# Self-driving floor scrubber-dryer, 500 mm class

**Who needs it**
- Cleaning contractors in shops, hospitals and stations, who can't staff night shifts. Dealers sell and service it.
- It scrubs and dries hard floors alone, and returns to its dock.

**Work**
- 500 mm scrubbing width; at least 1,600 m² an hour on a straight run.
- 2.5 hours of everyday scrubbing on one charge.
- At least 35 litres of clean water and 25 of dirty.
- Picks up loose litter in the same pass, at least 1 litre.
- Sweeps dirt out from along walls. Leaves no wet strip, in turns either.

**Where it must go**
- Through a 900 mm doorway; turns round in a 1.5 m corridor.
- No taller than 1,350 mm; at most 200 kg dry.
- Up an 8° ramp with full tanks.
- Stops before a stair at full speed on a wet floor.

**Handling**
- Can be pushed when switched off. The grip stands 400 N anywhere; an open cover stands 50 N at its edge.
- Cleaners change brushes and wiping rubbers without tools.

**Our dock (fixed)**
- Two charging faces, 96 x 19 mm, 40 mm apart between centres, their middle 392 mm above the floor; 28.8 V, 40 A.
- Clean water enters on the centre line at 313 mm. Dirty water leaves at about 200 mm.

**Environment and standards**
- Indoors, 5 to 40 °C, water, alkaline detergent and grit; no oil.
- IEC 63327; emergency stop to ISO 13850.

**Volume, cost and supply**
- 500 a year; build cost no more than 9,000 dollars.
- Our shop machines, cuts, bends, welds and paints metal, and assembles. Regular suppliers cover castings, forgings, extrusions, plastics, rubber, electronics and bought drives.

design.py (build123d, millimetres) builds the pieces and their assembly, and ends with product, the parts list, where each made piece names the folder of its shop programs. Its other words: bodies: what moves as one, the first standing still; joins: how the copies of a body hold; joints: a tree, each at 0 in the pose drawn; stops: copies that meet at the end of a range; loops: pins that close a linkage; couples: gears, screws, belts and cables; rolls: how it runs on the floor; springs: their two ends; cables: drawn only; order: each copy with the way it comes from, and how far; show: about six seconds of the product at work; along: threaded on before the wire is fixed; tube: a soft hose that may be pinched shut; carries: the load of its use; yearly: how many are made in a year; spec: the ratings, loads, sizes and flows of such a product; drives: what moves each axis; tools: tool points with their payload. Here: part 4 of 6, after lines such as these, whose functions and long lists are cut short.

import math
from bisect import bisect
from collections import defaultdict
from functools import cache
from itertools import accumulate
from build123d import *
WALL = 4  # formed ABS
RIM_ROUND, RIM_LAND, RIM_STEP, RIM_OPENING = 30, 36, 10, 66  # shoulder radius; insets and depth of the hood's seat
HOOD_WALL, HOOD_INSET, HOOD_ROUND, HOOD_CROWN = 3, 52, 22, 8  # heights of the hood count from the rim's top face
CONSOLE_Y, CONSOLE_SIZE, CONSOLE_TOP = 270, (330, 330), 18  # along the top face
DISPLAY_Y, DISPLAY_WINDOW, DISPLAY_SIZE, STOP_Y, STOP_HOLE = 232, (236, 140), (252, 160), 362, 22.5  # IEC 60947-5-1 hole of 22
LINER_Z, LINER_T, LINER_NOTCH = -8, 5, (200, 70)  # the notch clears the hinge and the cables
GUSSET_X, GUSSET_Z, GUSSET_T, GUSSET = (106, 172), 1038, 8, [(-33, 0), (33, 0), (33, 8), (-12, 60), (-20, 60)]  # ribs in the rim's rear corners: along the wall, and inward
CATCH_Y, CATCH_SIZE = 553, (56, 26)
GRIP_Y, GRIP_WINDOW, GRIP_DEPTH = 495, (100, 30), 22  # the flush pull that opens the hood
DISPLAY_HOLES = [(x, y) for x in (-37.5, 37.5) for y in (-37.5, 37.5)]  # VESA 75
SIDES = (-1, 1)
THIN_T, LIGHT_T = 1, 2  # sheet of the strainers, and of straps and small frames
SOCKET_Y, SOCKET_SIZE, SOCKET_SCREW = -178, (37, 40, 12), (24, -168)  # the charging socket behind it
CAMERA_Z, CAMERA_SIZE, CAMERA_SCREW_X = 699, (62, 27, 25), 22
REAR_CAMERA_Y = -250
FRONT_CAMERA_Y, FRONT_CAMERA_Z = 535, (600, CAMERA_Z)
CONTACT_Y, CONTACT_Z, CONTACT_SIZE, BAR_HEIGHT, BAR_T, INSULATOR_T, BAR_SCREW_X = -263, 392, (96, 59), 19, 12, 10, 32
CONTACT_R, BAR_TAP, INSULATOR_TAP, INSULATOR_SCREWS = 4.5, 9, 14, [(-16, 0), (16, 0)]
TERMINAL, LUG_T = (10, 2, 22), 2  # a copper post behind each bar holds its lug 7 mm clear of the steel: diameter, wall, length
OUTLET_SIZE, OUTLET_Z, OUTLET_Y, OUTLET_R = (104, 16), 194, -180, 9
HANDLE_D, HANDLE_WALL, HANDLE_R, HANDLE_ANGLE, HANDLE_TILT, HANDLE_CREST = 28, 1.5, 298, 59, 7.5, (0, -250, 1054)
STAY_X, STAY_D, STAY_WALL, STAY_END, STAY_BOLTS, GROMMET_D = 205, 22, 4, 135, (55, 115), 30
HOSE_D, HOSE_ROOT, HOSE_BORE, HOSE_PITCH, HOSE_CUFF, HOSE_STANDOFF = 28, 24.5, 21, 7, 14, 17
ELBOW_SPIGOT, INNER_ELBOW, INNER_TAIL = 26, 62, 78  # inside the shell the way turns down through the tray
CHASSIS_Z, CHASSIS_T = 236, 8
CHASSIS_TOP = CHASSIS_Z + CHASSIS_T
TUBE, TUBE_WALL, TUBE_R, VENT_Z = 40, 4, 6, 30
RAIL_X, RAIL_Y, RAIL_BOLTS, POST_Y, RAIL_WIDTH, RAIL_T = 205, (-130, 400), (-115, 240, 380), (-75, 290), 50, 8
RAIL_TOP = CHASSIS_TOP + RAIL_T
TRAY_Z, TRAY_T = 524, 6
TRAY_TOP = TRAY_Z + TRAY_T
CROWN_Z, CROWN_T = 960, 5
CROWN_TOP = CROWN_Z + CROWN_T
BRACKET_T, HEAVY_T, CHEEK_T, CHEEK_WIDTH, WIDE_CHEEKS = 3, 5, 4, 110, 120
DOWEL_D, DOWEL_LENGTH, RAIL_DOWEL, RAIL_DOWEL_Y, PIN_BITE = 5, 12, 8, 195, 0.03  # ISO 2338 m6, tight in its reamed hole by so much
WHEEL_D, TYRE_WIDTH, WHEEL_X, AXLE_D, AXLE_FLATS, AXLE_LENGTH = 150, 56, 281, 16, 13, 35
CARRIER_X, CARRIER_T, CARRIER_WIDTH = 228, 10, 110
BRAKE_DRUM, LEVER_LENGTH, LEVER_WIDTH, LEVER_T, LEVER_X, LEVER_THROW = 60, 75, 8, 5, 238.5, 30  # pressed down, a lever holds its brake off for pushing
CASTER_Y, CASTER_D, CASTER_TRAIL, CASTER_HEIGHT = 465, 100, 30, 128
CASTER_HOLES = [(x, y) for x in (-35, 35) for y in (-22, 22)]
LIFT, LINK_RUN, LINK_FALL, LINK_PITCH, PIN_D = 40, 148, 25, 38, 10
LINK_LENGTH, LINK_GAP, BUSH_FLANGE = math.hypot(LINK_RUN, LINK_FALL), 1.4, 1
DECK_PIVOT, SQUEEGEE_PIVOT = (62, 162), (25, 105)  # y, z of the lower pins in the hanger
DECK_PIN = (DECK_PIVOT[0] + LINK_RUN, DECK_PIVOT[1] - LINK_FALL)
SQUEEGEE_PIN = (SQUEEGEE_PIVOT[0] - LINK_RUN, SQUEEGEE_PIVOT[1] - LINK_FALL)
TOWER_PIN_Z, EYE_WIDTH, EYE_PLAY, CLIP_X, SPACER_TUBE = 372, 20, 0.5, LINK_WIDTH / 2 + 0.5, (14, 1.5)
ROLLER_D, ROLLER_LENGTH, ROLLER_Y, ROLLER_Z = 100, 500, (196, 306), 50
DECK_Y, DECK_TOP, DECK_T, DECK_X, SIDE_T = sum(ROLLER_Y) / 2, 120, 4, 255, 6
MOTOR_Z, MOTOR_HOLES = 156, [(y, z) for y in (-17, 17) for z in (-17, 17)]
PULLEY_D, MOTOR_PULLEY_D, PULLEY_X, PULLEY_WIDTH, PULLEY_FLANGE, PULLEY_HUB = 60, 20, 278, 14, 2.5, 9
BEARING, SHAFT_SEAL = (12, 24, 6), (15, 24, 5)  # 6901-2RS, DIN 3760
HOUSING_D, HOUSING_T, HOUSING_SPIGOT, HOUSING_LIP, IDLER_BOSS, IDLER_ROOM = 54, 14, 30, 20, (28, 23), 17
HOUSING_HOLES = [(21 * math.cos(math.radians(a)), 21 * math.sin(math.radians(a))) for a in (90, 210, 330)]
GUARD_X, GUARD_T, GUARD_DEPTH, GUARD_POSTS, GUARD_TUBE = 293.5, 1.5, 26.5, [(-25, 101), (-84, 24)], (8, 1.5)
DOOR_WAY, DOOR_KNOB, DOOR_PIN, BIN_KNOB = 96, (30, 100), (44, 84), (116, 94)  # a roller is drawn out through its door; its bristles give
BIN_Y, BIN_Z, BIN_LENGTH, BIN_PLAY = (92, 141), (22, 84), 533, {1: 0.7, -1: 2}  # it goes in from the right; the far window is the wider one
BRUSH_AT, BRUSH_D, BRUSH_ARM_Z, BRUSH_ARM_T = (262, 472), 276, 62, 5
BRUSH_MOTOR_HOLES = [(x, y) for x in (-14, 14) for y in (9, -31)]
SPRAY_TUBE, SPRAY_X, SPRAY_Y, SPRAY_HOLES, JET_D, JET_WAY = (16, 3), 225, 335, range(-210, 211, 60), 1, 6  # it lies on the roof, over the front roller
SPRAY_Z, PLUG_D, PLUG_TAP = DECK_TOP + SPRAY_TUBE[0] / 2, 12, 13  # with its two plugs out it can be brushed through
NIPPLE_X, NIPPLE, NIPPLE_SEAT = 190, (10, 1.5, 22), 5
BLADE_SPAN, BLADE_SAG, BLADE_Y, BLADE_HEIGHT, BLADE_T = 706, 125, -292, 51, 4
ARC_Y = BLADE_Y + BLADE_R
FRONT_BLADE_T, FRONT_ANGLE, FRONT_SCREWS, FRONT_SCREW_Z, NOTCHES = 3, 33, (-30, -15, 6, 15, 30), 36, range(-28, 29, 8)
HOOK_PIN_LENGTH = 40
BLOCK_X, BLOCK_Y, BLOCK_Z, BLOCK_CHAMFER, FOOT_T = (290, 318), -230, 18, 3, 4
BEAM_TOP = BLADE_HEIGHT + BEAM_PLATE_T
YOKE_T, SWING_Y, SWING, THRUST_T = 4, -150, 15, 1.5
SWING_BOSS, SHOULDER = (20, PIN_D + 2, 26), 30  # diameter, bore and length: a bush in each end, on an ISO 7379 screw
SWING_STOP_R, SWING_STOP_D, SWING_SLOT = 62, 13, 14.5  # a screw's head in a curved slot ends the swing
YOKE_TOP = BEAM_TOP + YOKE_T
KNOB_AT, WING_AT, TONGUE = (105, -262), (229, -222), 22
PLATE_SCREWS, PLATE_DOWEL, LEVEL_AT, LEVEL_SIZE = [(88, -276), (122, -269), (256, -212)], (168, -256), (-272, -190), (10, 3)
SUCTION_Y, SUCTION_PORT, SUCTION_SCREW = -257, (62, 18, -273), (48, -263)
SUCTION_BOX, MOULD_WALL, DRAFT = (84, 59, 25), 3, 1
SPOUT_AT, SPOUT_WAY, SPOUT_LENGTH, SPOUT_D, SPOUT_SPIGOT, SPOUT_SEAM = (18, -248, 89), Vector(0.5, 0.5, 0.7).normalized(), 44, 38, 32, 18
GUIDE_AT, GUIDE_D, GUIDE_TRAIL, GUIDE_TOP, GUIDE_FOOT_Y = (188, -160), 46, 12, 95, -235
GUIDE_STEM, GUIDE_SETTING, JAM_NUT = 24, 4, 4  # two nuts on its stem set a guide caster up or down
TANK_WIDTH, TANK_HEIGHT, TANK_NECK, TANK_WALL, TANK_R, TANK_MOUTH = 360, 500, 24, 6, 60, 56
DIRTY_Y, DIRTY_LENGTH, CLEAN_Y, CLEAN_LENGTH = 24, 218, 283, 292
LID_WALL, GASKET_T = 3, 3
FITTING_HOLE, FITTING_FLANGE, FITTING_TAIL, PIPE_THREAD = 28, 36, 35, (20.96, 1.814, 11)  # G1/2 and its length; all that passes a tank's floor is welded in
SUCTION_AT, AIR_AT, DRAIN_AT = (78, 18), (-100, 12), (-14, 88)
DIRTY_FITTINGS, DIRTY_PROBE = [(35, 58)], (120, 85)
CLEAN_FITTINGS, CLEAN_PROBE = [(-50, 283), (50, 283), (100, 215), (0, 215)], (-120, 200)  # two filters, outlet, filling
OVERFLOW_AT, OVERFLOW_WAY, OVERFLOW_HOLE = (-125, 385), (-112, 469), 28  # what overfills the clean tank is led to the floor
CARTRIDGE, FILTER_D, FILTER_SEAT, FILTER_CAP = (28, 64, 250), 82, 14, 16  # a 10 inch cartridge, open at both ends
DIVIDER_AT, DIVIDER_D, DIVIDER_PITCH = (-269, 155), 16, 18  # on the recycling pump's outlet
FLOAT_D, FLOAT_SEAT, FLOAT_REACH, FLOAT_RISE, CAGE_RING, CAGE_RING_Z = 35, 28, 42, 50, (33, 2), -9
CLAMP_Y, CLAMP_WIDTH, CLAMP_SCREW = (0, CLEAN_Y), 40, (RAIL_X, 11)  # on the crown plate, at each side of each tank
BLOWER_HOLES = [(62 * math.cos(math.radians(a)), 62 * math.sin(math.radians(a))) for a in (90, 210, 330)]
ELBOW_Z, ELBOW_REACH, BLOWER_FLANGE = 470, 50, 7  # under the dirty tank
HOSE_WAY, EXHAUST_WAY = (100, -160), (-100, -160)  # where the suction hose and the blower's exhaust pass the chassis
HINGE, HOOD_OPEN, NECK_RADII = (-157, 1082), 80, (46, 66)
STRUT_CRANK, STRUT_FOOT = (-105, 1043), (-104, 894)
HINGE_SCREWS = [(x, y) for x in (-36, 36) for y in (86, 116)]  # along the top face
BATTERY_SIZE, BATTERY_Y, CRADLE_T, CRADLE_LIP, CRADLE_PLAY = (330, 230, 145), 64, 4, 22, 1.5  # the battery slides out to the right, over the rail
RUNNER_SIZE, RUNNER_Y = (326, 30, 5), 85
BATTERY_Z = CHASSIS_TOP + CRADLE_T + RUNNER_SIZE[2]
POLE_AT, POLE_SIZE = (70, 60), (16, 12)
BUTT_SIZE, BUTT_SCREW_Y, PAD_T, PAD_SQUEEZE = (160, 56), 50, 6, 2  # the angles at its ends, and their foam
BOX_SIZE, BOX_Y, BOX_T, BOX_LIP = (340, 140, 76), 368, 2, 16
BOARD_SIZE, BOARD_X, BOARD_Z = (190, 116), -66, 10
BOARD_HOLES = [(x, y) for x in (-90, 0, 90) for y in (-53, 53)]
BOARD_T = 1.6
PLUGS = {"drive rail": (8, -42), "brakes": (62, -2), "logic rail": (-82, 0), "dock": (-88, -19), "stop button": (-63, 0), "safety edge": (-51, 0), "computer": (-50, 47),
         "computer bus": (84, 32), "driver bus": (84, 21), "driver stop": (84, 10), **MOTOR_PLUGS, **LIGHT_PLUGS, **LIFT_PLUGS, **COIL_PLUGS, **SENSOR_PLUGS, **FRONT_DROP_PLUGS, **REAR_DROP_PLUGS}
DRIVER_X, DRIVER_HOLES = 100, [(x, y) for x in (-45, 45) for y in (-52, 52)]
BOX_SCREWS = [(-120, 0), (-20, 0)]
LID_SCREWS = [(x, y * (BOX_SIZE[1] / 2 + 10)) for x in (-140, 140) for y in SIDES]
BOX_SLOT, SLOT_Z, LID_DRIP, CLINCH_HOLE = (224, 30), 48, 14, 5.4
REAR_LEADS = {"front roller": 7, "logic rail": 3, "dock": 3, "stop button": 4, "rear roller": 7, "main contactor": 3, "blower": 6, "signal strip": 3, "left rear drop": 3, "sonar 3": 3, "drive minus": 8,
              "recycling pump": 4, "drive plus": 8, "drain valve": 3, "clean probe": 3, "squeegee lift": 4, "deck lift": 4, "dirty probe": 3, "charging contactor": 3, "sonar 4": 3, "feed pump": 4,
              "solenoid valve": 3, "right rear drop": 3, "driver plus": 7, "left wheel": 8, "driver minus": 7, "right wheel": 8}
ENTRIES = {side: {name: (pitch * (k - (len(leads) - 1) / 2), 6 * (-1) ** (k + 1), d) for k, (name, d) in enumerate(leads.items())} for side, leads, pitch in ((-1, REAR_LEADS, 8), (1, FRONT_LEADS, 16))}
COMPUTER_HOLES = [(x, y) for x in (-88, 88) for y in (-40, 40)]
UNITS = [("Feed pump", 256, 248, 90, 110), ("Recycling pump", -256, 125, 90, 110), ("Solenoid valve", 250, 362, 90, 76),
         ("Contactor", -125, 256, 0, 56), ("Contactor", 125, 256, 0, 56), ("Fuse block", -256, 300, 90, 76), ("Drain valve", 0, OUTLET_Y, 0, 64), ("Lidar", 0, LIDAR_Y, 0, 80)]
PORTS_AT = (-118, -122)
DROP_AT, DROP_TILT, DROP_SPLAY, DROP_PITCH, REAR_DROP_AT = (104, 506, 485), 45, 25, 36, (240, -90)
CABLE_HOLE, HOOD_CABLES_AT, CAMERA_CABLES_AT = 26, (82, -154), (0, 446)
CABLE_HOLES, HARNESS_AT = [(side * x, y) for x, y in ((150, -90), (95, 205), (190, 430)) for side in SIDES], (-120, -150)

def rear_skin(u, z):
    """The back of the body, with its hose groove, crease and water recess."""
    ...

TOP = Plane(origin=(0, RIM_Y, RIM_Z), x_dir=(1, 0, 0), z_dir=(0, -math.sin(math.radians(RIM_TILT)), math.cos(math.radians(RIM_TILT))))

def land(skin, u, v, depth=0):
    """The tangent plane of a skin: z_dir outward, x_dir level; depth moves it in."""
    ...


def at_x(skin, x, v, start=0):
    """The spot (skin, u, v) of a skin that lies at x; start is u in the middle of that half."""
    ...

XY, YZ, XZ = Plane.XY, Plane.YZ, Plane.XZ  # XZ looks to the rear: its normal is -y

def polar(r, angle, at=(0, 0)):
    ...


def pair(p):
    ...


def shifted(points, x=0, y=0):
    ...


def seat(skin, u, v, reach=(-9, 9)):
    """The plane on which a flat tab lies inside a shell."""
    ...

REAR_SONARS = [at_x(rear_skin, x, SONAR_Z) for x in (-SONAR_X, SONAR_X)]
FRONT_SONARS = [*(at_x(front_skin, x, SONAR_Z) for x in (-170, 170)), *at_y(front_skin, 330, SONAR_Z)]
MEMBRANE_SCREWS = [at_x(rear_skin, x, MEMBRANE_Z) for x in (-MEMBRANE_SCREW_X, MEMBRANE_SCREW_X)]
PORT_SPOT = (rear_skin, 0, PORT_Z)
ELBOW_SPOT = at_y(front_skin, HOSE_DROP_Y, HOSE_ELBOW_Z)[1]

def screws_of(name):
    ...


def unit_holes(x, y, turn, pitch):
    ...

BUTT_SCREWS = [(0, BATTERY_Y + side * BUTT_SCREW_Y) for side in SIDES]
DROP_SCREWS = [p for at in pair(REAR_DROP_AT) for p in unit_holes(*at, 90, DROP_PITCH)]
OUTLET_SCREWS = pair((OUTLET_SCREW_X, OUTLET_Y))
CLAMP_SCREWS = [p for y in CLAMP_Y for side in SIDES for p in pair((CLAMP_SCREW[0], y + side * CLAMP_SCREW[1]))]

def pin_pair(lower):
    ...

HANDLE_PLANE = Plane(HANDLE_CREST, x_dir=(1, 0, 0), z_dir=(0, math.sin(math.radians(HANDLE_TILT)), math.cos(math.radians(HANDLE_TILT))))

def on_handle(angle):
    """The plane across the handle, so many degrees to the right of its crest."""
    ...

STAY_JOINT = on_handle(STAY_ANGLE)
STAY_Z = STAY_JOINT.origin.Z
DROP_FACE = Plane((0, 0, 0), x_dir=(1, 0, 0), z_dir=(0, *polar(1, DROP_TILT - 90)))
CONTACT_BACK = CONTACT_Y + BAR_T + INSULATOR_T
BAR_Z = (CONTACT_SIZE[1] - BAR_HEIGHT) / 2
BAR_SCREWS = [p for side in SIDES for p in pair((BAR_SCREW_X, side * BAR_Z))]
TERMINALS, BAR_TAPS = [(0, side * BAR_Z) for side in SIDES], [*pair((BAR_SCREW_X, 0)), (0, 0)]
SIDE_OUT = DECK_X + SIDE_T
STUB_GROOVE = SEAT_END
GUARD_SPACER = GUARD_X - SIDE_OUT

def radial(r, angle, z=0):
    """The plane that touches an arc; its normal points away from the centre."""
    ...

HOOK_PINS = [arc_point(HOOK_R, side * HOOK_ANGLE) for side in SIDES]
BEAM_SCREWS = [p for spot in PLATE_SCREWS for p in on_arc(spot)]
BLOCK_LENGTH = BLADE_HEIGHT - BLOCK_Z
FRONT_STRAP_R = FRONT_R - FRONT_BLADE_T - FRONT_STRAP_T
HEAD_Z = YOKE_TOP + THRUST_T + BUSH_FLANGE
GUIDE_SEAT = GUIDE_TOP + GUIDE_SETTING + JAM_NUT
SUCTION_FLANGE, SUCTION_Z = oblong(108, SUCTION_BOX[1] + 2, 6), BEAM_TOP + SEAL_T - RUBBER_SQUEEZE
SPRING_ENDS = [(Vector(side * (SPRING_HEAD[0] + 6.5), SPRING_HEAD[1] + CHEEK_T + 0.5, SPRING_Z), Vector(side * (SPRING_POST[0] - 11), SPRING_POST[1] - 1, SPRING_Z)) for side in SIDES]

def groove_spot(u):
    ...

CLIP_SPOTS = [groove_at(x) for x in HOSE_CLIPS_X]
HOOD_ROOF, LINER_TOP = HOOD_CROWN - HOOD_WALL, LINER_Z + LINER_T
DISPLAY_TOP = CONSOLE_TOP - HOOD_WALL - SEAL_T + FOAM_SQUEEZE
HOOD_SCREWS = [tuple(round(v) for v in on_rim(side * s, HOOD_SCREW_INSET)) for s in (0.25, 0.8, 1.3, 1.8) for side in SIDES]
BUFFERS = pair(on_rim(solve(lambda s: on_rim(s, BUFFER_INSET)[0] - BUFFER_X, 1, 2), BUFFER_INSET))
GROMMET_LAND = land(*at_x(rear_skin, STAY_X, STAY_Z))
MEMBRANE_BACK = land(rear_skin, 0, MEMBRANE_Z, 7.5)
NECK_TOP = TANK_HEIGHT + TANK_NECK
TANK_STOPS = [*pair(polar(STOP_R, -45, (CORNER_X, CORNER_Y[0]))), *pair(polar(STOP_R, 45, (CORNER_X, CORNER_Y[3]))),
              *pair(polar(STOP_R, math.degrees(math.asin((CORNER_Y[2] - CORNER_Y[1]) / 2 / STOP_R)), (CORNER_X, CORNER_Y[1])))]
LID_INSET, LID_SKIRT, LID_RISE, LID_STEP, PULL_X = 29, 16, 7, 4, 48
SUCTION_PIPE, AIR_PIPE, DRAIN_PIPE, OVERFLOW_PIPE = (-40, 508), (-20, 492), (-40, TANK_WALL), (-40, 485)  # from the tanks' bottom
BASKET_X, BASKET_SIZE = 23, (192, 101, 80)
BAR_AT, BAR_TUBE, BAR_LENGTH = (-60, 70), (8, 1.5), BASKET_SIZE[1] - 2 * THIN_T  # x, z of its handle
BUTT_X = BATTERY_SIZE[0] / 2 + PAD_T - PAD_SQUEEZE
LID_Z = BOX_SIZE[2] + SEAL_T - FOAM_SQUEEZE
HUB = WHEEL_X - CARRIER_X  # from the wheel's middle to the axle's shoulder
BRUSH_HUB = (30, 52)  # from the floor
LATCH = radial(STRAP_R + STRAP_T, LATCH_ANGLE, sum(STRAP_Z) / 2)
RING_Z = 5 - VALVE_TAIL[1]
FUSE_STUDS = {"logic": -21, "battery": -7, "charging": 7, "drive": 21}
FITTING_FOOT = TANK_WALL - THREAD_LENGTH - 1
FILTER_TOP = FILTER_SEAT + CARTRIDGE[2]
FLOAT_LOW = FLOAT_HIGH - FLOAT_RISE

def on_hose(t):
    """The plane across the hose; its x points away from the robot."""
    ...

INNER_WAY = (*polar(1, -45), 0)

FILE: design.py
# ---------------------------------------------------------------- assembly, in its order
places, bodies, joins, stages = defaultdict(list), defaultdict(list), [], [[]]
UP, DOWN, AFT, FORE, RIGHT = (0, 0, 1), (0, 0, -1), (0, -1, 0), (0, 1, 0), (1, 0, 0)
HAND = {-1: "left", 1: "right"}


def at(x=0, y=0, z=0, way=UP, x_dir=None):
    """A place: the piece's z points along way."""
    return Plane((x, y, z), z_dir=way, x_dir=x_dir or ((0, way[0], 0) if tuple(way)[1:] == (0, 0) else RIGHT if way[0] == 0 else None))


def turned_by(angle, x=0, y=0, z=0):
    return at(x, y, z, UP, (*polar(1, angle), 0))


def on(plane, points, z=0):
    return [Plane(plane.from_local_coords((*p, z)), x_dir=plane.x_dir, z_dir=plane.z_dir) for p in points]


def flipped(plane):
    return Plane(plane.origin, x_dir=plane.x_dir, z_dir=-plane.z_dir)


def place(name, where, body="frame"):
    copies = []
    for plane in where if isinstance(where, list) else [where]:
        places[name].append(plane.location)
        copies.append(f"{name}-{len(places[name])}")
    bodies[body] += copies
    return copies


def put(copies, way=UP, travel=300):
    stages[-1].append({"put": copies, "from": [round(v, 4) for v in way], "travel": travel})
    return copies


def fit(name, where, body="frame", way=None, travel=300, join=None, to=()):
    """Places copies and puts them in, each along its own z unless a way is given; join says what holds them to other copies."""
    where = where if isinstance(where, list) else [where]
    copies, ways = place(name, where, body), defaultdict(list)
    for copy, plane in zip(copies, where):
        ways[tuple(round(v, 4) for v in way or plane.z_dir)].append(copy)
    for direction, batch in ways.items():
        put(batch, direction, travel)
    for k in range(max(len(copies), len(to)) if join else 0):
        joins.append([copies[k % len(copies)], to[k % len(to)], join])
    return copies


def screw(name, where, body="frame"):
    return fit(name, where, body, travel=int(name.split("x")[-1]) + 6)


def by_way_of(*moves):
    """Gives the last step a way of several straight moves, from its place outward."""
    stages[-1][-1] = {"put": stages[-1][-1]["put"], "path": [list(move) for move in moves]}


def begin():
    stages.append([])


def end(name, way=UP, travel=400):
    group = {"group": name, "steps": stages.pop()}
    stages[-1].append(group)
    put(["@" + name], way, travel)


def link_pin(y, z, body):
    """A pin across the robot with its two clips."""
    fit("Link pin", at(0, y, z, RIGHT), body, travel=140)
    for side in SIDES:
        fit("Pin clip", at(side * CLIP_X, y, z, (side, 0, 0), UP), body, DOWN, 14)


def bushes(plane, points, body, owner):
    for side in SIDES:
        where = [at(side * (CHEEK_WIDTH / 2 + LINK_GAP), *tuple(plane.from_local_coords((0, *p)))[1:], (side, 0, 0)) for p in points]
        fit("Flanged bush", where, body, (-side, 0, 0), 12, "press", owner)


def link(body, start, end_pin, side):
    """A lift link with its four bushes."""
    slope = math.atan2(end_pin[1] - start[1], end_pin[0] - start[0])
    plane = at(0, *start, (0, -math.sin(slope), math.cos(slope)))
    begin()
    bushes(plane, [(0, 0), (LINK_LENGTH, 0)], body, fit("Lift link", plane, body))
    end(body, plane.y_dir * side, 120)


def weld(name, where, to, way=UP, body="frame", travel=300):
    return fit(name, where, body, way, travel, "weld", to)


def spacers(name, y, z, cheeks, way=UP, body="frame"):
    """Two tubes that are welded between cheeks, on a pin for a jig; they leave room for an eye."""
    weld(name, [at(side * (EYE_WIDTH / 2 + EYE_PLAY), y, z, (side, 0, 0)) for side in SIDES], cheeks, way, body, 80)


def actuator(name, y, z):
    """A lift actuator, hung in its tower."""
    copies = place(f"{name} actuator", at(0, y, TOWER_PIN_Z), f"{name.lower()} actuator") + place(f"{name} actuator rod", at(0, y, z), f"{name.lower()} rod")
    put(copies, DOWN, 400)
    link_pin(y, TOWER_PIN_Z, "frame")


# the base
chassis = fit("Chassis", XY)
carrier = weld("Axle carrier", at(z=WHEEL_D / 2), chassis, DOWN)
weld("Link hanger", XY, carrier, DOWN)
for y, turn in ((DECK_PIN[0], 180), (SQUEEGEE_PIN[0], 0)):
    spacers("Long spacer", y, TOWER_PIN_Z, weld("Lift tower", turned_by(turn, 0, y, CHASSIS_TOP), chassis))
cradle = weld("Battery cradle", at(0, BATTERY_Y, CHASSIS_TOP), chassis)
weld("Caster riser", at(0, CASTER_Y, CASTER_HEIGHT), chassis, DOWN)

fit("Dowel 8x16", on(XY, pair((RAIL_X, RAIL_DOWEL_Y)), CHASSIS_Z), travel=30, join="press", to=chassis)
fit("Cable grommet", on(XY, CABLE_HOLES, CHASSIS_Z), "frame", DOWN, 14, "press", chassis)
fit("Hose grommet", at(*EXHAUST_WAY, CHASSIS_Z), "frame", DOWN, 14, "press", chassis)
runners = fit("Battery runner", [at(0, BATTERY_Y + side * RUNNER_Y, CHASSIS_TOP + CRADLE_T) for side in SIDES], way=RIGHT, travel=400, join="glue", to=cradle)
fit("Drop sensor", [at(*p, CHASSIS_Z, DOWN, FORE) for p in pair(REAR_DROP_AT)], travel=60)
screw("Button screw M4x8", [at(*p, CHASSIS_Z - 3, DOWN) for p in DROP_SCREWS])
for side in SIDES:
    hub, body = at(side * WHEEL_X, 0, WHEEL_D / 2, (side, 0, 0), FORE), f"{HAND[side]} wheel"
    lever = at(side * LEVER_X, 0, WHEEL_D / 2, (side, 0, 0), (0, *polar(1, -LEVER_THROW / 2)))
    put(place("Hub stator", hub) + place("Hub rotor", hub, body) + place("Tyre", hub, body) + place("Brake lever", lever, f"{HAND[side]} brake lever"), DOWN, 120)
    inside = flipped(hub.offset(-HUB - CARRIER_T))
    fit("Axle washer", inside, travel=35)
    fit("Axle nut", inside.offset(3), travel=35)
swivel = at(0, CASTER_Y, CASTER_HEIGHT)
put(place("Caster plate", swivel) + place("Caster fork", swivel, "caster fork") + place("Caster wheel", at(0, CASTER_Y - CASTER_TRAIL, CASTER_D / 2, RIGHT), "caster wheel"), DOWN, 100)
screw("Bolt M8x25", on(flipped(swivel), CASTER_HOLES, 4))
fit("Lock nut M8", on(swivel, CASTER_HOLES, CHASSIS_T), travel=20)

# the lifts
for k, height in enumerate(("upper", "lower")):
    rise = LINK_PITCH * (1 - k)
    link(f"{height} deck link", (DECK_PIVOT[0], DECK_PIVOT[1] + rise), (DECK_PIN[0], DECK_PIN[1] + rise), 1)
    link_pin(DECK_PIVOT[0], DECK_PIVOT[1] + rise, "frame")
    link(f"{height} squeegee link", (SQUEEGEE_PIN[0], SQUEEGEE_PIN[1] + rise), (SQUEEGEE_PIVOT[0], SQUEEGEE_PIVOT[1] + rise), -1)
    link_pin(SQUEEGEE_PIVOT[0], SQUEEGEE_PIVOT[1] + rise, "frame")
actuator("Deck", DECK_PIN[0], DECK_PIN[1] + LINK_PITCH)
actuator("Squeegee", SQUEEGEE_PIN[0], SQUEEGEE_PIN[1] + LINK_PITCH)

# what stands on the chassis
for name, x, y, turn, pitch in UNITS:
    fit(name, turned_by(turn, x, y, CHASSIS_TOP))
screw("Button screw M5x10", on(XY, [hole for item in UNITS for hole in unit_holes(*item[1:])], CHASSIS_TOP + 4))
divider = turned_by(90, *DIVIDER_AT, CHASSIS_TOP + 78)
fit("Hose divider", divider, travel=20, join="press", to=["Recycling pump-1"])
fit("Valve ring", at(0, OUTLET_Y, CHASSIS_Z + RING_Z), way=DOWN, travel=20)
fit("Dock outlet", at(0, OUTLET_Y, CHASSIS_Z), way=DOWN, travel=60)
fit("Button screw M4x10", [at(*p, CHASSIS_Z - MOULD_WALL, DOWN) for p in OUTLET_SCREWS], travel=50)
floor = at(0, BOX_Y, CHASSIS_TOP)
begin()
box = fit("Control box", floor)
fit("Standoff", on(floor, shifted(BOARD_HOLES, BOARD_X)), "frame", DOWN, 20, "press", box)  # clinched
fit("Clinch nut", [flipped(p) for p in on(floor, LID_SCREWS, BOX_SIZE[2] - BOX_T)], travel=10, join="press", to=box)
for side, name in zip(SIDES, ("Rear cable entry", "Front cable entry")):
    fit(name, at(0, BOX_Y + side * BOX_SIZE[1] / 2, CHASSIS_TOP + SLOT_Z, (0, -side, 0)), "frame", (0, side, 0), 10, "press", box)
end("control box")
fit("Wheel driver", on(floor, [(DRIVER_X, 0)], BOX_T))
screw("Button screw M4x12", on(floor, shifted(DRIVER_HOLES, DRIVER_X), BOX_T + 4))
screw("Button screw M4x8", on(floor, BOX_SCREWS, BOX_T))
fit("Power board", on(floor, [(BOARD_X, 0)], BOARD_Z), travel=100)
screw("Button screw M3x6", on(floor, shifted(BOARD_HOLES, BOARD_X), BOARD_Z + BOARD_T))
fit("Box gasket", floor.offset(BOX_SIZE[2]), travel=20, join="glue", to=box)
begin()
cover = fit("Box lid", floor.offset(LID_Z))
fit("Clinch nut", [flipped(p) for p in on(floor, COMPUTER_HOLES, LID_Z)], travel=10, join="press", to=cover)
fit("Computer", floor.offset(LID_Z + BOX_T))
screw("Button screw M4x10", on(floor, COMPUTER_HOLES, LID_Z + BOX_T + 4))
end("computer", UP, 100)
screw("Button screw M4x8", on(floor, LID_SCREWS, LID_Z + BOX_T))

# the upright frame
begin()
rails = fit("Rail", [at(side * RAIL_X, 0, CHASSIS_TOP + RAIL_T / 2) for side in SIDES])
posts = weld("Post", [at(side * RAIL_X, y, RAIL_TOP) for y in POST_Y for side in SIDES], rails)
tray = weld("Tank tray", XY, posts, travel=500)
crown = weld("Crown plate", XY, weld("Top rail", [at(side * RAIL_X, 0, CROWN_Z - TUBE / 2) for side in SIDES], posts))
weld("Hinge tower", XY, crown)
spacers("Long spacer", *STRUT_FOOT, weld("Strut foot", XY, crown, DOWN, travel=100), FORE)
weld("Handle bracket", [turned_by(90 - 90 * side, side * (STAY_X - STAY_D / 2), sum(STAY_BOLTS) / 2, CROWN_TOP) for side in SIDES], crown)
weld("Camera bracket", [at(0, REAR_CAMERA_Y + CAMERA_SIZE[2], TRAY_TOP), turned_by(180, 0, FRONT_CAMERA_Y - CAMERA_SIZE[2], TRAY_TOP)], tray, travel=100)
weld("Contact bracket", at(0, CONTACT_BACK, CONTACT_Z), tray, DOWN, travel=100)
weld("Tank stop", on(XY, TANK_STOPS, TRAY_TOP), tray, travel=60)
drop_brackets = [turned_by(-side * DROP_SPLAY, side * DROP_AT[0], *DROP_AT[1:]) for side in SIDES]
weld("Drop bracket", drop_brackets, tray, DOWN, travel=100)
for points, z, plate in (([*pair(HARNESS_AT), CAMERA_CABLES_AT], TRAY_Z, tray), (pair(HOOD_CABLES_AT), CROWN_Z, crown)):
    fit("Cable grommet", on(XY, points, z), "frame", DOWN, 14, "press", plate)
blower = fit("Blower", at(*AIR_AT, TRAY_Z), way=DOWN)
blower_seal = fit("Pipe seal", at(*AIR_AT, TRAY_Z, DOWN), "frame", UP, 20, "press", blower)
screw("Button screw M5x12", [at(*p, TRAY_Z - BLOWER_FLANGE, DOWN) for p in shifted(BLOWER_HOLES, *AIR_AT)])
end("upright frame", UP, 300)
screw("Bolt M8x16", [at(side * RAIL_X, y, CHASSIS_Z, DOWN) for side in SIDES for y in RAIL_BOLTS])

# the brush deck
begin()
housing = fit("Deck housing", XY, "deck")
spray_bar = weld("Spray bar", at(0, SPRAY_Y, SPRAY_Z), housing, UP, "deck")
weld("Feed nipple", at(NIPPLE_X, SPRAY_Y + NIPPLE_SEAT, SPRAY_Z, FORE), spray_bar, FORE, "deck", 40)
spacers("Short spacer", DECK_PIN[0], DECK_PIN[1] + LINK_PITCH, weld("Deck lug", at(0, DECK_PIN[0], DECK_TOP), housing, UP, "deck"), UP, "deck")
sides = {}
for side in SIDES:
    sides[side] = weld(f"{HAND[side].title()} deck side", at(side * (DECK_X + SIDE_T / 2), DECK_Y), housing, (side, 0, 0), "deck")
    weld("Brush arm", at(side * BRUSH_AT[0], BRUSH_AT[1], BRUSH_ARM_Z + BRUSH_ARM_T / 2, (0, 0, side), (side, 0, 0)), housing, FORE, "deck")
screw("Set screw M12x12", [at(side * (SPRAY_X + 2), SPRAY_Y, SPRAY_Z, (side, 0, 0)) for side in SIDES], "deck")  # with thread sealant
ROLLERS = {"rear roller": (1, ROLLER_Y[0]), "front roller": (-1, ROLLER_Y[1])}  # the side of its drive, y

for body, (driven, y) in ROLLERS.items():
    fit("Roller brush", at(0, y, ROLLER_Z, RIGHT), body, DOWN, 110)
    for side in SIDES:
        door = side != driven
        shoulder = at(side * (SIDE_OUT + SIDE_T * door), y, ROLLER_Z, (side, 0, 0))
        if door:
            fit("Dowel 5x12", on(shoulder, shifted(pair(DOOR_PIN), 0, -ROLLER_Z), -DOWEL_LENGTH), "deck", travel=20, join="press", to=sides[side])
            begin()
            fit("Roller door", turned_by(90 - 90 * side, side * SIDE_OUT, y), "deck")
        begin()
        seat_copy = fit("Idler housing" if door else "Bearing housing", shoulder, "deck")
        begin()
        stub_copy = fit("Idler stub" if door else "Drive stub", shoulder, body)
        for z in (0, BEARING[2]):
            outer, inner = place("Bearing outer ring", shoulder.offset(z), "deck"), place("Bearing inner ring", shoulder.offset(z), body)
            put(outer + inner, shoulder.z_dir, 40)
            joins += [[*inner, *stub_copy, "press"], [*outer, *seat_copy, "press"]]  # the outer ring is a push fit with retaining compound
        fit("Stub clip", shoulder.offset(STUB_GROOVE), body, shoulder.x_dir * -1, 20)
        end(f"{body} {HAND[side]} stub", -shoulder.z_dir, 45)
        fit("Shaft seal", shoulder.offset(-SHAFT_SEAL[2] - 0.5), "deck", -shoulder.z_dir, 45, "press", seat_copy)
        end(f"{body} {HAND[side]} cartridge", shoulder.z_dir, 60)
        screw("Button screw M4x20", on(shoulder, HOUSING_HOLES, HOUSING_T), "deck")
        if door:
            end(f"{body} door", shoulder.z_dir, 60)
            screw("Knob M6x12", on(shoulder, shifted(pair(DOOR_KNOB), 0, -ROLLER_Z)), "deck")
    flange, wheel = at(driven * DECK_X, DECK_Y, MOTOR_Z, (driven, 0, 0)), at(driven * PULLEY_X, y, ROLLER_Z, (driven, 0, 0))
    put(place("Roller motor", flange, "deck") + place("Roller motor shaft", flange, f"{body} motor"), UP, 100)
    screw("Cap screw M5x12", on(flange, MOTOR_HOLES, SIDE_T), "deck")
    for name, plane, owner, screw_name, spot in (("Roller pulley", wheel, body, "Set screw M5x20", (0, BEARING[0] / 2 - 1 + 20, PULLEY_WIDTH / 2)),
                                                 ("Motor pulley", flange.offset(PULLEY_X - DECK_X), f"{body} motor", "Set screw M4x6", (0, 3.5 + 6, -PULLEY_HUB / 2))):
        fit(name, plane, owner, travel=30)
        screw(screw_name, at(*plane.from_local_coords(spot)), owner)
    belt = place("Belt", Plane(wheel.offset(PULLEY_WIDTH / 2).origin, z_dir=wheel.z_dir, x_dir=(0, DECK_Y - y, MOTOR_Z - ROLLER_Z)), "deck")
    stages[-1].append({"put": belt, "in_place": "wound"})  # it is laid over the pulleys with the motor slid down
    posts = on(at(driven * SIDE_OUT, DECK_Y, 0, (driven, 0, 0)), GUARD_POSTS)
    fit("Guard spacer", posts, "deck", travel=30)
    fit("Belt guard", turned_by(90 - 90 * driven, driven * GUARD_X, DECK_Y), "deck", (driven, 0, 0), 40)
    screw("Button screw M4x40", [p.offset(GUARD_SPACER + GUARD_T) for p in posts], "deck")
for side in SIDES:
    face, body = at(side * BRUSH_AT[0], BRUSH_AT[1], BRUSH_ARM_Z + BRUSH_ARM_T), f"{HAND[side]} brush"
    put(place("Brush motor", face, "deck") + place("Brush motor shaft", face, body), UP, 60)
    screw("Button screw M4x12", [flipped(p) for p in on(face, BRUSH_MOTOR_HOLES, -BRUSH_ARM_T)], "deck")
    fit("Side brush", at(side * BRUSH_AT[0], BRUSH_AT[1]), body, DOWN, 40)
    screw("Hand screw M4x12", at(side * BRUSH_AT[0], BRUSH_AT[1], BRUSH_HUB[0], DOWN), body)
end("brush deck", DOWN, 200)
for y, z in pin_pair(DECK_PIN):
    link_pin(y, z, "deck")
fit("Litter bin", at(0, sum(BIN_Y) / 2, BIN_Z[0]), "deck", RIGHT, 560)
screw("Knob M6x12", [at(side * SIDE_OUT, *BIN_KNOB, (side, 0, 0)) for side in SIDES], "deck")  # their rims keep the bin in

# the squeegee's carrier
begin()
head = fit("Lift head", at(0, SWING_Y, HEAD_Z), "lift head")
boss = weld("Swing boss", at(0, SWING_Y, HEAD_Z), head, UP, "lift head", 60)
spacers("Short spacer", SQUEEGEE_PIN[0], SQUEEGEE_PIN[1] + LINK_PITCH, head, UP, "lift head")
for z, way in ((HEAD_Z, -1), (HEAD_Z + SWING_BOSS[2], 1)):
    fit("Flanged bush", at(0, SWING_Y, z, (0, 0, -way)), "lift head", (0, 0, way), 12, "press", boss)
fit("Thrust washer", at(0, SWING_Y, YOKE_TOP), "squeegee", DOWN, 20)
begin()
yoke = fit("Squeegee yoke", at(0, SWING_Y, BEAM_TOP), "squeegee")
weld("Guide bracket", on(XY, pair(GUIDE_AT), YOKE_TOP), yoke, UP, "squeegee", 60)
end("yoke", DOWN, 80)
fit("Shoulder screw", at(0, SWING_Y, YOKE_TOP + SHOULDER), "squeegee", travel=50)
screw("Cap screw M8x16", at(0, SWING_Y + SWING_STOP_R, YOKE_TOP), "squeegee")
fit("Lock nut M8", [at(0, SWING_Y + y, BEAM_TOP, DOWN) for y in (0, SWING_STOP_R)], "squeegee", travel=20)
for side, (a, b) in zip(SIDES, SPRING_ENDS):
    x, y = side * GUIDE_AT[0], GUIDE_AT[1]
    begin()
    put(place("Guide stem", at(x, y, GUIDE_TOP), "squeegee") + place("Guide fork", at(x, y, GUIDE_TOP), f"{HAND[side]} guide fork") + place("Guide wheel", at(x, y - GUIDE_TRAIL, GUIDE_D / 2, RIGHT), f"{HAND[side]} guide wheel"))
    fit("Jam nut", at(x, y, GUIDE_TOP + GUIDE_SETTING), "squeegee", travel=30)
    end(f"{HAND[side]} guide", DOWN, 100)
    fit("Lock nut M8", at(x, y, GUIDE_SEAT + YOKE_T), "squeegee", travel=20)
    fit("Centring spring", Plane(a, z_dir=b - a), "lift head", UP, 40)
end("squeegee carrier", DOWN, 120)
for y, z in pin_pair(SQUEEGEE_PIN):
    link_pin(y, z, "lift head")

# the battery is changed through the side
begin()
battery = fit("Battery", at(0, BATTERY_Y, BATTERY_Z), join="rests", to=runners)  # the foam at its ends keeps it from shifting
fit("Pole boot", on(at(0, BATTERY_Y, BATTERY_Z), pair(POLE_AT), BATTERY_SIZE[2]), travel=20, join="press", to=battery)
end("battery", RIGHT, 500)
for side in SIDES:
    begin()
    angle = fit("Battery stop", turned_by(90 - 90 * side, side * RAIL_X, BATTERY_Y, RAIL_TOP))
    fit("Battery pad", at(side * BUTT_X, BATTERY_Y, RAIL_TOP + BUTT_SIZE[1] / 2 + 5, (-side, 0, 0)), travel=20, join="glue", to=angle)
    end(f"{HAND[side]} battery stop", UP, 160)
    screw("Cap screw M6x10", on(XY, shifted(BUTT_SCREWS, side * RAIL_X), RAIL_TOP + CRADLE_T))
    by_way_of((0, 0, 100), (side * 200, 0, 0))

# the sensors and contacts
backs = [at(0, REAR_CAMERA_Y + CAMERA_SIZE[2], CAMERA_Z, AFT), *(at(0, FRONT_CAMERA_Y - CAMERA_SIZE[2], z, FORE) for z in FRONT_CAMERA_Z)]
fit("Depth camera", backs, travel=60)
screw("Button screw M4x8", [flipped(p) for back in backs for p in on(back, pair((CAMERA_SCREW_X, 0)), -BRACKET_T)])
drop_faces = [Plane(bracket.location * DROP_FACE.location) for bracket in drop_brackets]
fit("Drop sensor", drop_faces, travel=40)
screw("Button screw M4x8", [p for face in drop_faces for p in on(face, pair((DROP_PITCH / 2, 0)), 3)])
back = at(0, CONTACT_BACK, CONTACT_Z, AFT)
begin()
fit("Contact insulator", back)
fit("Charging bar", [at(0, CONTACT_BACK - INSULATOR_T, CONTACT_Z + side * BAR_Z, AFT, (side, 0, 0)) for side in SIDES], travel=40)
screw("Button screw M5x16", [flipped(p) for p in on(back, BAR_SCREWS)])
end("charging contacts", AFT, 60)
screw("Button screw M5x16", [flipped(p) for p in on(back, INSULATOR_SCREWS, -HEAVY_T)])
terminals = [flipped(p) for p in on(back, TERMINALS, INSULATOR_T)]
fit("Terminal post", terminals, travel=40)
fit("Cable lug", [p.offset(TERMINAL[2]) for p in terminals], travel=30)
screw("Button screw M5x30", [p.offset(TERMINAL[2] + LUG_T) for p in terminals])
fit("Service ports", at(*PORTS_AT, CROWN_TOP))
screw("Button screw M4x10", on(XY, unit_holes(*PORTS_AT, 0, 66), CROWN_TOP + 5))
fit("Charging socket", at(0, SOCKET_Y, CROWN_Z), way=AFT, travel=60)
screw("Button screw M4x8", [at(*p, CROWN_Z - 3, DOWN) for p in pair(SOCKET_SCREW)])

# the tanks
tanks = {}
for name, y, fittings, probe in (("Dirty", DIRTY_Y, DIRTY_FITTINGS, DIRTY_PROBE), ("Clean", CLEAN_Y, CLEAN_FITTINGS, CLEAN_PROBE)):
    begin()
    tanks[name] = fit(f"{name} tank", at(0, y, TRAY_TOP))
    fit("Tank fitting", on(XY, fittings, TRAY_TOP), "frame", DOWN, 40, "weld", tanks[name])
    weld("Probe boss", at(*probe, TRAY_TOP), tanks[name], DOWN, travel=20)
    inside = on(XY, fittings, TRAY_TOP + TANK_WALL)
    if name == "Dirty":
        pipes = [weld(pipe, at(*spot, TRAY_TOP + ends[0]), tanks[name], DOWN, travel=560) for pipe, spot, ends in (("Suction pipe", SUCTION_AT, SUCTION_PIPE), ("Air pipe", AIR_AT, AIR_PIPE), ("Drain stub", DRAIN_AT, DRAIN_PIPE))]
        weld("Suction elbow", at(*SUCTION_AT, ELBOW_Z), pipes[0], DOWN, travel=60)
        weld("Drain tee", at(*DRAIN_AT, ELBOW_Z), pipes[2], DOWN, travel=60)
        fit("Strainer", inside, travel=540)
        head = at(*AIR_AT, TRAY_TOP + AIR_PIPE[1])
        FLOAT_AT = tuple(head.from_local_coords((0, FLOAT_REACH, FLOAT_LOW)))
        begin()
        cage = put(place("Float cage", head) + place("Float ball", at(*FLOAT_AT), "float"), UP, 140)
        cage_ring = fit("Cage ring", head.offset(CAGE_RING_Z), "frame", DOWN, 90, "press", cage[:1])
        end("float shut-off", UP, 140)
        joins += [[*pipes[1], *blower_seal, "press"], [*cage_ring, *pipes[1], "press"]]
    else:
        weld("Overflow pipe", at(*OVERFLOW_AT, TRAY_TOP + OVERFLOW_PIPE[0]), tanks[name], DOWN, travel=540)
        fit("Filter housing", inside[:2], travel=540)
        fit("Filter", [p.offset(FILTER_SEAT) for p in inside[:2]], travel=540)
        fit("Filter cap", [p.offset(FILTER_TOP) for p in inside[:2]])
        fit("Strainer", inside[2], travel=540)
        fit("Fill pipe", inside[3], travel=540)
    fit("Probe washer", at(*probe, TRAY_TOP + FITTING_FOOT, DOWN), travel=20)
    fit("Level probe", at(*probe, TRAY_TOP), "frame", DOWN, 530)
    end(f"{name.lower()} tank", UP, 600)
    joins.append([*tanks[name], *tray, "rests"])
fit("Tank clamp", [turned_by(90 - 90 * side, side * CLAMP_SCREW[0], y, CROWN_TOP) for y in CLAMP_Y for side in SIDES], travel=150)
screw("Button screw M5x10", on(XY, CLAMP_SCREWS, CROWN_TOP + BRACKET_T))
begin()
bottom = TRAY_TOP + NECK_TOP - BASKET_SIZE[2]
basket = fit("Debris basket", at(BASKET_X, DIRTY_Y, bottom), join="rests", to=tanks["Dirty"])
weld("Basket handle", at(BASKET_X + BAR_AT[0], DIRTY_Y - BAR_LENGTH / 2, bottom + BAR_AT[1], FORE), basket, travel=30)
end("basket", UP, 200)

# the hood's hinge and strut
begin()
hinge = fit("Hood hinge", TOP, "hood")
spacers("Hinge spacer", *STRUT_CRANK, hinge, DOWN, "hood")
bushes(XY, [HINGE], "hood", hinge)
end("hood hinge", UP, 150)
link_pin(*HINGE, "frame")
strut_way = (Vector(0, *STRUT_CRANK) - Vector(0, *STRUT_FOOT)).normalized()
put(place("Strut tube", at(0, *STRUT_FOOT, tuple(strut_way)), "strut tube") + place("Strut rod", at(0, *STRUT_CRANK, tuple(-strut_way)), "strut rod"), strut_way, 200)
link_pin(*STRUT_FOOT, "frame")
link_pin(*STRUT_CRANK, "hood")


# the skin
def skin_screws(name):
    fit("Skin screw", [land(*spot, -0.04) for spot in screws_of(name)], travel=16)


def sonars(spots, shell):
    holders = fit("Sonar holder", [land(*spot) for spot in spots], travel=40, join="press", to=shell)
    fit("Sonar transducer", [land(*spot, 8) for spot in spots], travel=20, join="press", to=holders)


rear_skirt = fit("Rear skirt", XY, way=AFT, travel=450)
skin_screws("Rear skirt")
front_skirt = fit("Front skirt", XY, way=FORE, travel=520)
skin_screws("Front skirt")
fit("Bumper", XY, way=FORE, travel=150, join="glue", to=front_skirt)
for name, side in (("Left rub strip", -1), ("Right rub strip", 1)):
    fit(name, XY, way=(side, 0, 0), travel=30, join="glue", to=rear_skirt)
upper_front = fit("Upper front shell", XY, way=FORE, travel=460)
skin_screws("Upper front shell")
elbow = fit("Hose elbow", land(*ELBOW_SPOT), travel=40, join="glue", to=upper_front)
fit("Inner elbow", land(*ELBOW_SPOT), join="glue", to=elbow)  # its hose is clipped on while the other shells are still off
by_way_of(tuple(round(v, 2) for v in land(*ELBOW_SPOT).z_dir * (WALL - ELBOW_SPIGOT)), (0, 0, 90), (0, -170, 0), (-200, 0, 0))
begin()
upper_shell = fit("Upper rear shell", XY)
begin()
fit("Membrane", MEMBRANE_BACK, travel=20, join="glue", to=fit("Membrane frame", MEMBRANE_BACK))
end("lead-through", -MEMBRANE_BACK.z_dir, 40)
screw("Button screw M4x12", [land(*spot) for spot in MEMBRANE_SCREWS])
fit("Lock nut M4", [flipped(seat(*spot).offset(-LIGHT_T - 0.14)) for spot in MEMBRANE_SCREWS], travel=12)
clip_planes = []
for skin, u, z in CLIP_SPOTS:
    foot, along = land(skin, u, z, -HOSE_STANDOFF), land(*groove_spot(u + 0.01)).origin - land(*groove_spot(u - 0.01)).origin
    clip_planes.append(Plane(foot.origin, x_dir=foot.z_dir, z_dir=foot.z_dir.cross(along).cross(foot.z_dir)))
clips = [fit("Hose clip", plane, "frame", plane.x_dir, 20, "snap", upper_shell)[0] for plane in clip_planes]
end("upper rear shell", AFT, 420)
skin_screws("Upper rear shell")
begin()
lower_shell = fit("Lower rear shell", XY)
sonars(REAR_SONARS, lower_shell)
fit("Port washer", land(*PORT_SPOT, 0.25), travel=20)
fit("Water port", land(*PORT_SPOT, -1.25), travel=40)
fit("Port washer", flipped(land(*PORT_SPOT, WALL - 0.25)), travel=30)
fit("Port nut", flipped(land(*PORT_SPOT, WALL + 1.25)), travel=30)
end("lower rear shell", AFT, 420)
skin_screws("Lower rear shell")
begin()
sonars(FRONT_SONARS, fit("Lower front shell", XY))
end("lower front shell", FORE, 460)
skin_screws("Lower front shell")
hose = place("Drain hose", XY)
stages[-1].append({"put": hose, "in_place": "threaded"})  # it is pushed on the elbow and bent into its clips
joins += [[*hose, *elbow, "press"], *([*hose, clip, "clamp"] for clip in clips)]
cuff = flipped(on_hose(0).offset(-HOSE_CUFF))
joins.append([put(place("Hose cap", cuff) + place("Cap strap", cuff), cuff.z_dir, 20)[0], *hose, "press"])
begin()
rim = fit("Rim", XY)
for wall in (land(*at_x(rear_skin, side * x, GUSSET_Z), WALL + 0.1) for x in GUSSET_X for side in SIDES):
    fit("Rim rib", Plane(wall.origin, x_dir=-wall.x_dir, z_dir=-wall.z_dir), travel=20, join="glue", to=rim)
end("rim", UP, 220)
skin_screws("Rim")
fit("Light strip", XY, way=AFT, travel=60, join="glue", to=rim)
fit("Catch plate", on(TOP, [(0, CATCH_Y)], -RIM_STEP), travel=30, join="glue", to=rim)
fit("Buffer", [flipped(p) for p in on(TOP, BUFFERS, -RIM_STEP)], way=TOP.z_dir, travel=20, join="glue", to=rim)
for side in SIDES:
    n = GROMMET_LAND.z_dir
    fit("Stay grommet", at(side * STAY_X, GROMMET_LAND.origin.Y, STAY_Z, AFT, (side * n.X, 0, n.Z)), travel=40, join="glue", to=rim)
begin()
handle = fit("Handle", HANDLE_PLANE)
for side in SIDES:
    weld(f"{HAND[side].title()} stay", at(side * STAY_X, STAY_JOINT.origin.Y, STAY_Z), handle, FORE, travel=40)
    tip = on_handle(side * HANDLE_ANGLE)
    fit("Handle cap", tip if side > 0 else flipped(tip), travel=14, join="press", to=handle)
end("handle", AFT, 340)
for side in SIDES:
    fit("Button screw M6x35", [at(side * (STAY_X - STAY_D / 2 - HEAVY_T), y, STAY_Z, (-side, 0, 0)) for y in STAY_BOLTS], travel=36)
    fit("Lock nut M6", [at(side * (STAY_X + STAY_D / 2), y, STAY_Z, (side, 0, 0)) for y in STAY_BOLTS])
    by_way_of((side * 12, 0, 0), (0, 0, 28), (-side * 100, 0, 0), (0, 0, 200))

# the lids go in through the rim's opening
for name, y, rise, shift in (("Clean", CLEAN_Y, 18, -50), ("Dirty", DIRTY_Y, 27, 36)):
    roof = at(0, y, TRAY_TOP + NECK_TOP + GASKET_T)
    begin()
    cover = fit(f"{name} lid", roof)
    seal = fit(f"{name} gasket", roof.offset(-GASKET_T), "frame", DOWN, 40, "glue", cover)
    if name == "Clean":
        fit("Lid pull", roof.offset(LID_WALL + LID_RISE + LID_STEP), travel=30)
        screw("Button screw M4x10", [flipped(p) for p in on(roof, pair((PULL_X, 0)), LID_RISE + LID_STEP)])
    else:
        fit("Deflector", at(*SUCTION_AT, roof.origin.Z + LID_RISE, DOWN), travel=40, join="glue", to=cover)
    end(f"{name.lower()} lid")
    by_way_of((0, 0, rise), (0, shift, 0), (0, 0, 200))
    joins.append([*seal, *tanks[name], "rests"])

# the hood
begin()
liner = fit("Hood liner", TOP, "hood")
fit("Magnet", on(TOP, [(0, CATCH_Y)], LINER_Z), "hood", travel=20, join="glue", to=liner)
display = fit("Display", on(TOP, [(0, DISPLAY_Y)], LINER_TOP), "hood", travel=30)
screw("Button screw M4x10", [flipped(p) for p in on(TOP, shifted(DISPLAY_HOLES, 0, DISPLAY_Y), LINER_Z)], "hood")
fit("Display gasket", on(TOP, [(0, DISPLAY_Y)], DISPLAY_TOP), "hood", travel=20, join="glue", to=display)
fit("Hinge plate", TOP, "hood", travel=20, join="glue", to=liner)
begin()
hood = fit("Hood", TOP, "hood")
hood_frame = fit("Hood frame", TOP, "hood", -TOP.z_dir, 40, "glue", hood)
fit("Insert", [flipped(p) for p in on(TOP, HOOD_SCREWS, LINER_TOP)], "hood", travel=12, join="press", to=hood_frame)  # melted in
button = on(TOP, [(0, STOP_Y)], CONSOLE_TOP)[0]
fit("Stop seal", button.offset(-0.2), "hood", travel=20)
button = button.offset(1)
put(place("Stop body", button, "hood") + place("Stop cap", button, "stop cap"), TOP.z_dir, 60)
fit("Stop nut", flipped(button.offset(-HOOD_WALL - 1)), "hood", travel=50)
end("hood cover", TOP.z_dir, 80)
screw("Button screw M4x12", [flipped(p) for p in on(TOP, HOOD_SCREWS, LINER_Z)], "hood")
end("hood", TOP.z_dir, 80)
for x, y in HINGE_SCREWS[2:]:
    screw("Button screw M5x16", [flipped(p) for p in on(TOP, pair((x, y)), LINER_Z - CHEEK_T)], "hood")
    by_way_of(*(tuple(round(v, 2) for v in move) for move in (TOP.z_dir * -20, TOP.y_dir * (GRIP_Y - y), TOP.z_dir * 80)))  # the hood stands open for them
fit("Flush pull", on(TOP, [(0, GRIP_Y)], HOOD_CROWN + 0.18), "hood", travel=30, join="glue", to=hood)

# the squeegee
centre = at(0, ARC_Y)
begin()
beam = fit("Squeegee beam", centre, "squeegee")
begin()
plate = fit("Beam plate", centre, "squeegee")
for side in SIDES:
    block = weld("End block", at(side * BLOCK_X[0], BLOCK_Y, BLOCK_Z + BLOCK_LENGTH * (side < 0), (0, 0, side), (side, 0, 0)), plate, DOWN, "squeegee", 60)
    weld("Pin foot", at(side * BLOCK_X[0], BLOCK_Y, BLOCK_Z - FOOT_T * (side > 0), (0, 0, side), (side, 0, 0)), block, DOWN, "squeegee", 30)
fit("Dowel 5x12", on(XY, pair(PLATE_DOWEL), BEAM_TOP - DOWEL_LENGTH), "squeegee", travel=20, join="press", to=plate)
end("beam plate", UP, 60)

screw("Cap screw M4x12", on(centre, BEAM_SCREWS, BEAM_TOP), "squeegee")
fit("Level", at(*LEVEL_AT, BEAM_TOP), "squeegee", travel=10, join="glue", to=plate)
fit("Suction gasket", at(0, SUCTION_Y, BEAM_TOP), "squeegee", travel=20)
box = fit("Suction box", at(0, SUCTION_Y, SUCTION_Z), "squeegee", travel=40)
screw("Cap screw M4x16", on(XY, pair(SUCTION_SCREW), SUCTION_Z + MOULD_WALL), "squeegee")
fit("Spout", at(*SPOUT_AT), "squeegee", travel=30, join="glue", to=box)
screw("Stud M6x30", on(XY, pair(WING_AT), BLADE_HEIGHT - 11 + 30), "squeegee")
fit("Front blade", centre, "squeegee", FORE, 40)
fit("Front strap", centre, "squeegee", FORE, 40)
screw("Hand screw M5x12", [flipped(Plane(Pos(0, ARC_Y) * radial(FRONT_STRAP_R, angle, FRONT_SCREW_Z).location)) for angle in FRONT_SCREWS], "squeegee")
blade = fit("Rear blade", centre, "squeegee", DOWN, 60)
begin()
strap = fit("Rear strap", centre, "squeegee")
lever = Plane(Pos(0, ARC_Y) * LATCH.location)
fit("Latch grip", lever, "squeegee", travel=30, join="glue", to=weld("Latch", lever, strap, lever.z_dir, "squeegee", 30))  # it is sold on the lever
joins.append([*strap, *blade, "clamp"])
end("strap", AFT, 160)
fit("Hook pin", on(centre, HOOK_PINS, BEAM_TOP - HOOK_PIN_LENGTH), "squeegee", UP, 50, "press", plate)
end("squeegee")
by_way_of((0, -16, 0), (0, 0, -12), (0, -250, 0))
screw("Knob M8x24", on(XY, pair(KNOB_AT), YOKE_TOP), "squeegee")
fit("Wing nut", on(XY, pair(WING_AT), YOKE_TOP), "squeegee", travel=14)


# ---------------------------------------------------------------- cables and hoses
def cable(d, *points, finish="black rubber"):
    """A point is a place on the frame, (body, place), or (body, place, direction)."""
    points = [p if isinstance(p[0], str) else ("frame", p) for p in points]
    spots = [Vector(p[1]) for p in points]
    legs = [(b - a).normalized() for a, b in zip(spots, spots[1:])]
    ways = [Vector(p[2]) if len(p) > 2 else a + b for p, a, b in zip(points, [legs[0], *legs], [*legs, legs[-1]])]
    return {"d": d, "finish": finish, "through": [[p[0], [round(v, 1) for v in spot], [round(v, 3) for v in way.normalized()]] for p, spot, way in zip(points, spots, ways)]}


def leaving(spot, way, body="frame"):
    return body, spot, way


def plug_top(name):
    return Vector(BOARD_X + PLUGS[name][0], BOX_Y + PLUGS[name][1], PLUG_Z)


def entry(name):
    """A cable's own hole in the rear or front wall of the control box, and the way in."""
    side = -1 if name in REAR_LEADS else 1
    x, z, _ = ENTRIES[side][name]
    return Vector(x, BOX_Y + side * (BOX_SIZE[1] / 2 + 0.5), CHASSIS_TOP + SLOT_Z + z), Vector(0, -side, 0)


def into_box(name, target):
    """Through that hole, and in one arc to its end."""
    hole, way = entry(name)
    chord = (Vector(target) - hole).normalized()
    return [leaving(tuple(hole), tuple(way)), leaving(tuple(target), tuple(chord * 2 * chord.dot(way) - way))]


def to_board(name, plug=None):
    hole, way = entry(name)
    end = plug_top(plug or name)
    if (end - hole).length < 70:
        return into_box(name, end)
    return [leaving(tuple(hole), tuple(way)), tuple(hole + (end - hole) * 0.5 + way * 10 + Vector(0, 0, 14)), tuple(end)]


def to_driver(name):
    return into_box(name, (entry(name)[0].X, BOX_Y - 28, CHASSIS_TOP + BOX_T + 34))


def from_above(name, rise=60, reach=32):
    """Down beside the box's wall, and in to the board."""
    hole, way = entry(name)
    return [tuple(hole - way * reach + Vector(0, 0, rise)), *to_board(name)]


def to_computer(x, side=-1):
    return [leaving((x, BOX_Y + side * 56, CHASSIS_TOP + LID_Z + 28), (0, -side, 0))]


def past_battery(side, z):
    """Forward: on the left between the battery and the posts, on the right over the battery, which slides out that way."""
    return [leaving((-177 if side < 0 else 150, y, z), FORE) for y in (-45, 170)]


def down_the_back(x, y, z):
    """From above the tray through its hole, and forward on the left of the battery."""
    return [leaving((HARNESS_AT[0] + x, HARNESS_AT[1] + y, TRAY_Z), DOWN), *past_battery(-1, z)]


def to_main_switch(k):
    """Between the service panel and the front of the battery, from the top down."""
    return [leaving((PORTS_AT[0] + 8 * k, PORTS_AT[1] - 15, CROWN_TOP + 18), AFT), leaving((-77 - 2 * k, -156 - 3 * k, CROWN_Z), DOWN), (-112 + 4 * k, -152, 860), *down_the_back(-4, 6 * k, 382 + 4 * k)]


def in_hood(x, y, z, way):
    return "hood", tuple(TOP.from_local_coords((x, y, z))), tuple(TOP.from_local_coords(way) - TOP.origin)


def sonar_back(spot):
    plane = land(*spot, 22)
    return leaving(tuple(plane.origin), tuple(-plane.z_dir))


def fuse_stud(name, way):
    return leaving((-256, 300 + FUSE_STUDS[name], CHASSIS_TOP + 40), way)


def from_socket(side):
    """From a pole of the charging socket down through the tray."""
    return [leaving((side * SOCKET_SIZE[0] / 4, SOCKET_Y + 12, CROWN_Z - SOCKET_SIZE[2]), DOWN), (60 + 9 * side, -152, 760), leaving((5 * side - HARNESS_AT[0], HARNESS_AT[1], TRAY_Z), DOWN)]


def arch(start, end, z, r=40):
    """A hose's half turn from upward to downward, over the middle between two spots."""
    way, middle = (Vector(end) - Vector(start)).normalized(), (Vector(start) + Vector(end)) / 2 + Vector(0, 0, z)
    return [leaving(tuple(middle - way * c * r + Vector(UP) * s * r), tuple(way * s + Vector(UP) * c)) for c, s in (polar(1, a) for a in range(0, 181, 45))]


PLUG_Z, STUD_Z, POLE_Z, TAIL_Z = CHASSIS_TOP + BOARD_Z + 14, CHASSIS_TOP + 66, BATTERY_Z + BATTERY_SIZE[2] + POLE_SIZE[1], TRAY_TOP - FITTING_TAIL
PLUS, MINUS = ((x, BATTERY_Y + y, POLE_Z) for x, y in pair(POLE_AT))
LUG_Y, DRIVER_SIDE = CONTACT_BACK - INSULATOR_T + TERMINAL[2] + 16, DRIVER_X - 52
INNER_END = Plane(land(*ELBOW_SPOT).location * Plane((0, 0, -INNER_ELBOW), z_dir=INNER_WAY).offset(INNER_TAIL).location)
LIVE, CLEAR = "red rubber", "white rubber"
# Rails
#   Battery, 25.6 V 60 Ah, to the fuse block: through 80 A and 10 mm2 to the main contactor; through 7.5 A, 1.5 mm2 and the main switch to the board's logic supply.
#   Drive rail, 24 V 68 A at most, behind the main contactor.
#   Stop button: one contact opens the main contactor and takes the driver's enable away, the other cuts the brakes' coils. These have their own fuse of 2 A on the
#     battery's side and their own switch, so no rolling motor can hold them off.
#   Safety edge: it is the driver's forward limit. Pressed, it stops the wheels and lets them turn backward only.
#   12 V 5 A and 5 V 1 A from the board: computer, sonars, probes and drop sensors; display, lidar and cameras are fed through the computer.
#   Charging, 28.8 V 40 A, through the fuse of 50 A: from the socket, or from the copper bars through the second contactor. The bars also feed the logic supply, through
#     a diode and a lead with a fuse of 5 A at its stud, so the board wakes on the dock and closes that contactor even if the battery has shut itself off.
# Loads
#   Hub motors, 2 x 15 A (30 A peak), with their encoders and brakes (2 x 0.4 A): the servo driver, one hybrid cable each; CAN to the board.
#   Roller motors 2 x 7 A (15 A peak), blower 13 A, side brushes 2 x 1.3 A: a switch, a fuse and a shunt each on the board, which shuts a jammed motor off.
#   Pumps 2 x 1.3 A, valves, contactors and signal strip: switches on the board.
#   Lift actuators, 2 x 1.5 A: the board's two bridges; their end switches are inside them.
# Signal plugs, one kind for each pin-out
#   JST PH of three ways for sonars and probes (12 V), of four for the drop sensors (5 V), of five for CAN; JST XH of three ways for the driver's stop lead (24 V).
CABLES = [
    cable(7, leaving(PLUS, UP), (-130, 175, 445), (-240, 245, 375), fuse_stud("battery", DOWN), finish=LIVE),
    cable(7, fuse_stud("drive", UP), (-215, 345, 365), (-160, 300, 375), leaving((-135, 256, STUD_Z), DOWN), finish=LIVE),
    cable(7, leaving((-115, 256, STUD_Z), UP), (-70, 252, 358), (40, 250, 335), *to_driver("driver plus"), finish=LIVE),
    cable(7, leaving(MINUS, UP), (82, 180, 445), (94, 236, 350), *to_driver("driver minus")),
    cable(8, leaving((-115, 256, STUD_Z), UP), (-82, 250, 346), (-32, 254, 308), *to_board("drive plus", "drive rail"), finish=LIVE),
    cable(8, leaving(MINUS, UP), (30, 170, 452), (-22, 246, 408), (-24, 260, 335), *to_board("drive minus", "drive rail")),
    cable(3, *to_main_switch(-1), (-232, 240, 352), fuse_stud("logic", DOWN), finish=LIVE),
    cable(3, *to_main_switch(1), (-110, 228, 360), *from_above("logic rail", 24, 22), finish=LIVE),
    cable(7, leaving((11, LUG_Y, CONTACT_Z + BAR_Z), FORE), (120, -170, 420), *past_battery(1, 434), (150, 240, 385), leaving((135, 256, STUD_Z), DOWN), finish=LIVE),
    cable(3, leaving((135, 256, STUD_Z), UP), (100, 272, 368), (-60, 274, 368), *from_above("dock", 40, 22), finish=LIVE),
    cable(7, leaving((115, 256, STUD_Z), UP), (60, 262, 400), (-150, 345, 400), (-238, 335, 360), fuse_stud("charging", DOWN), finish=LIVE),
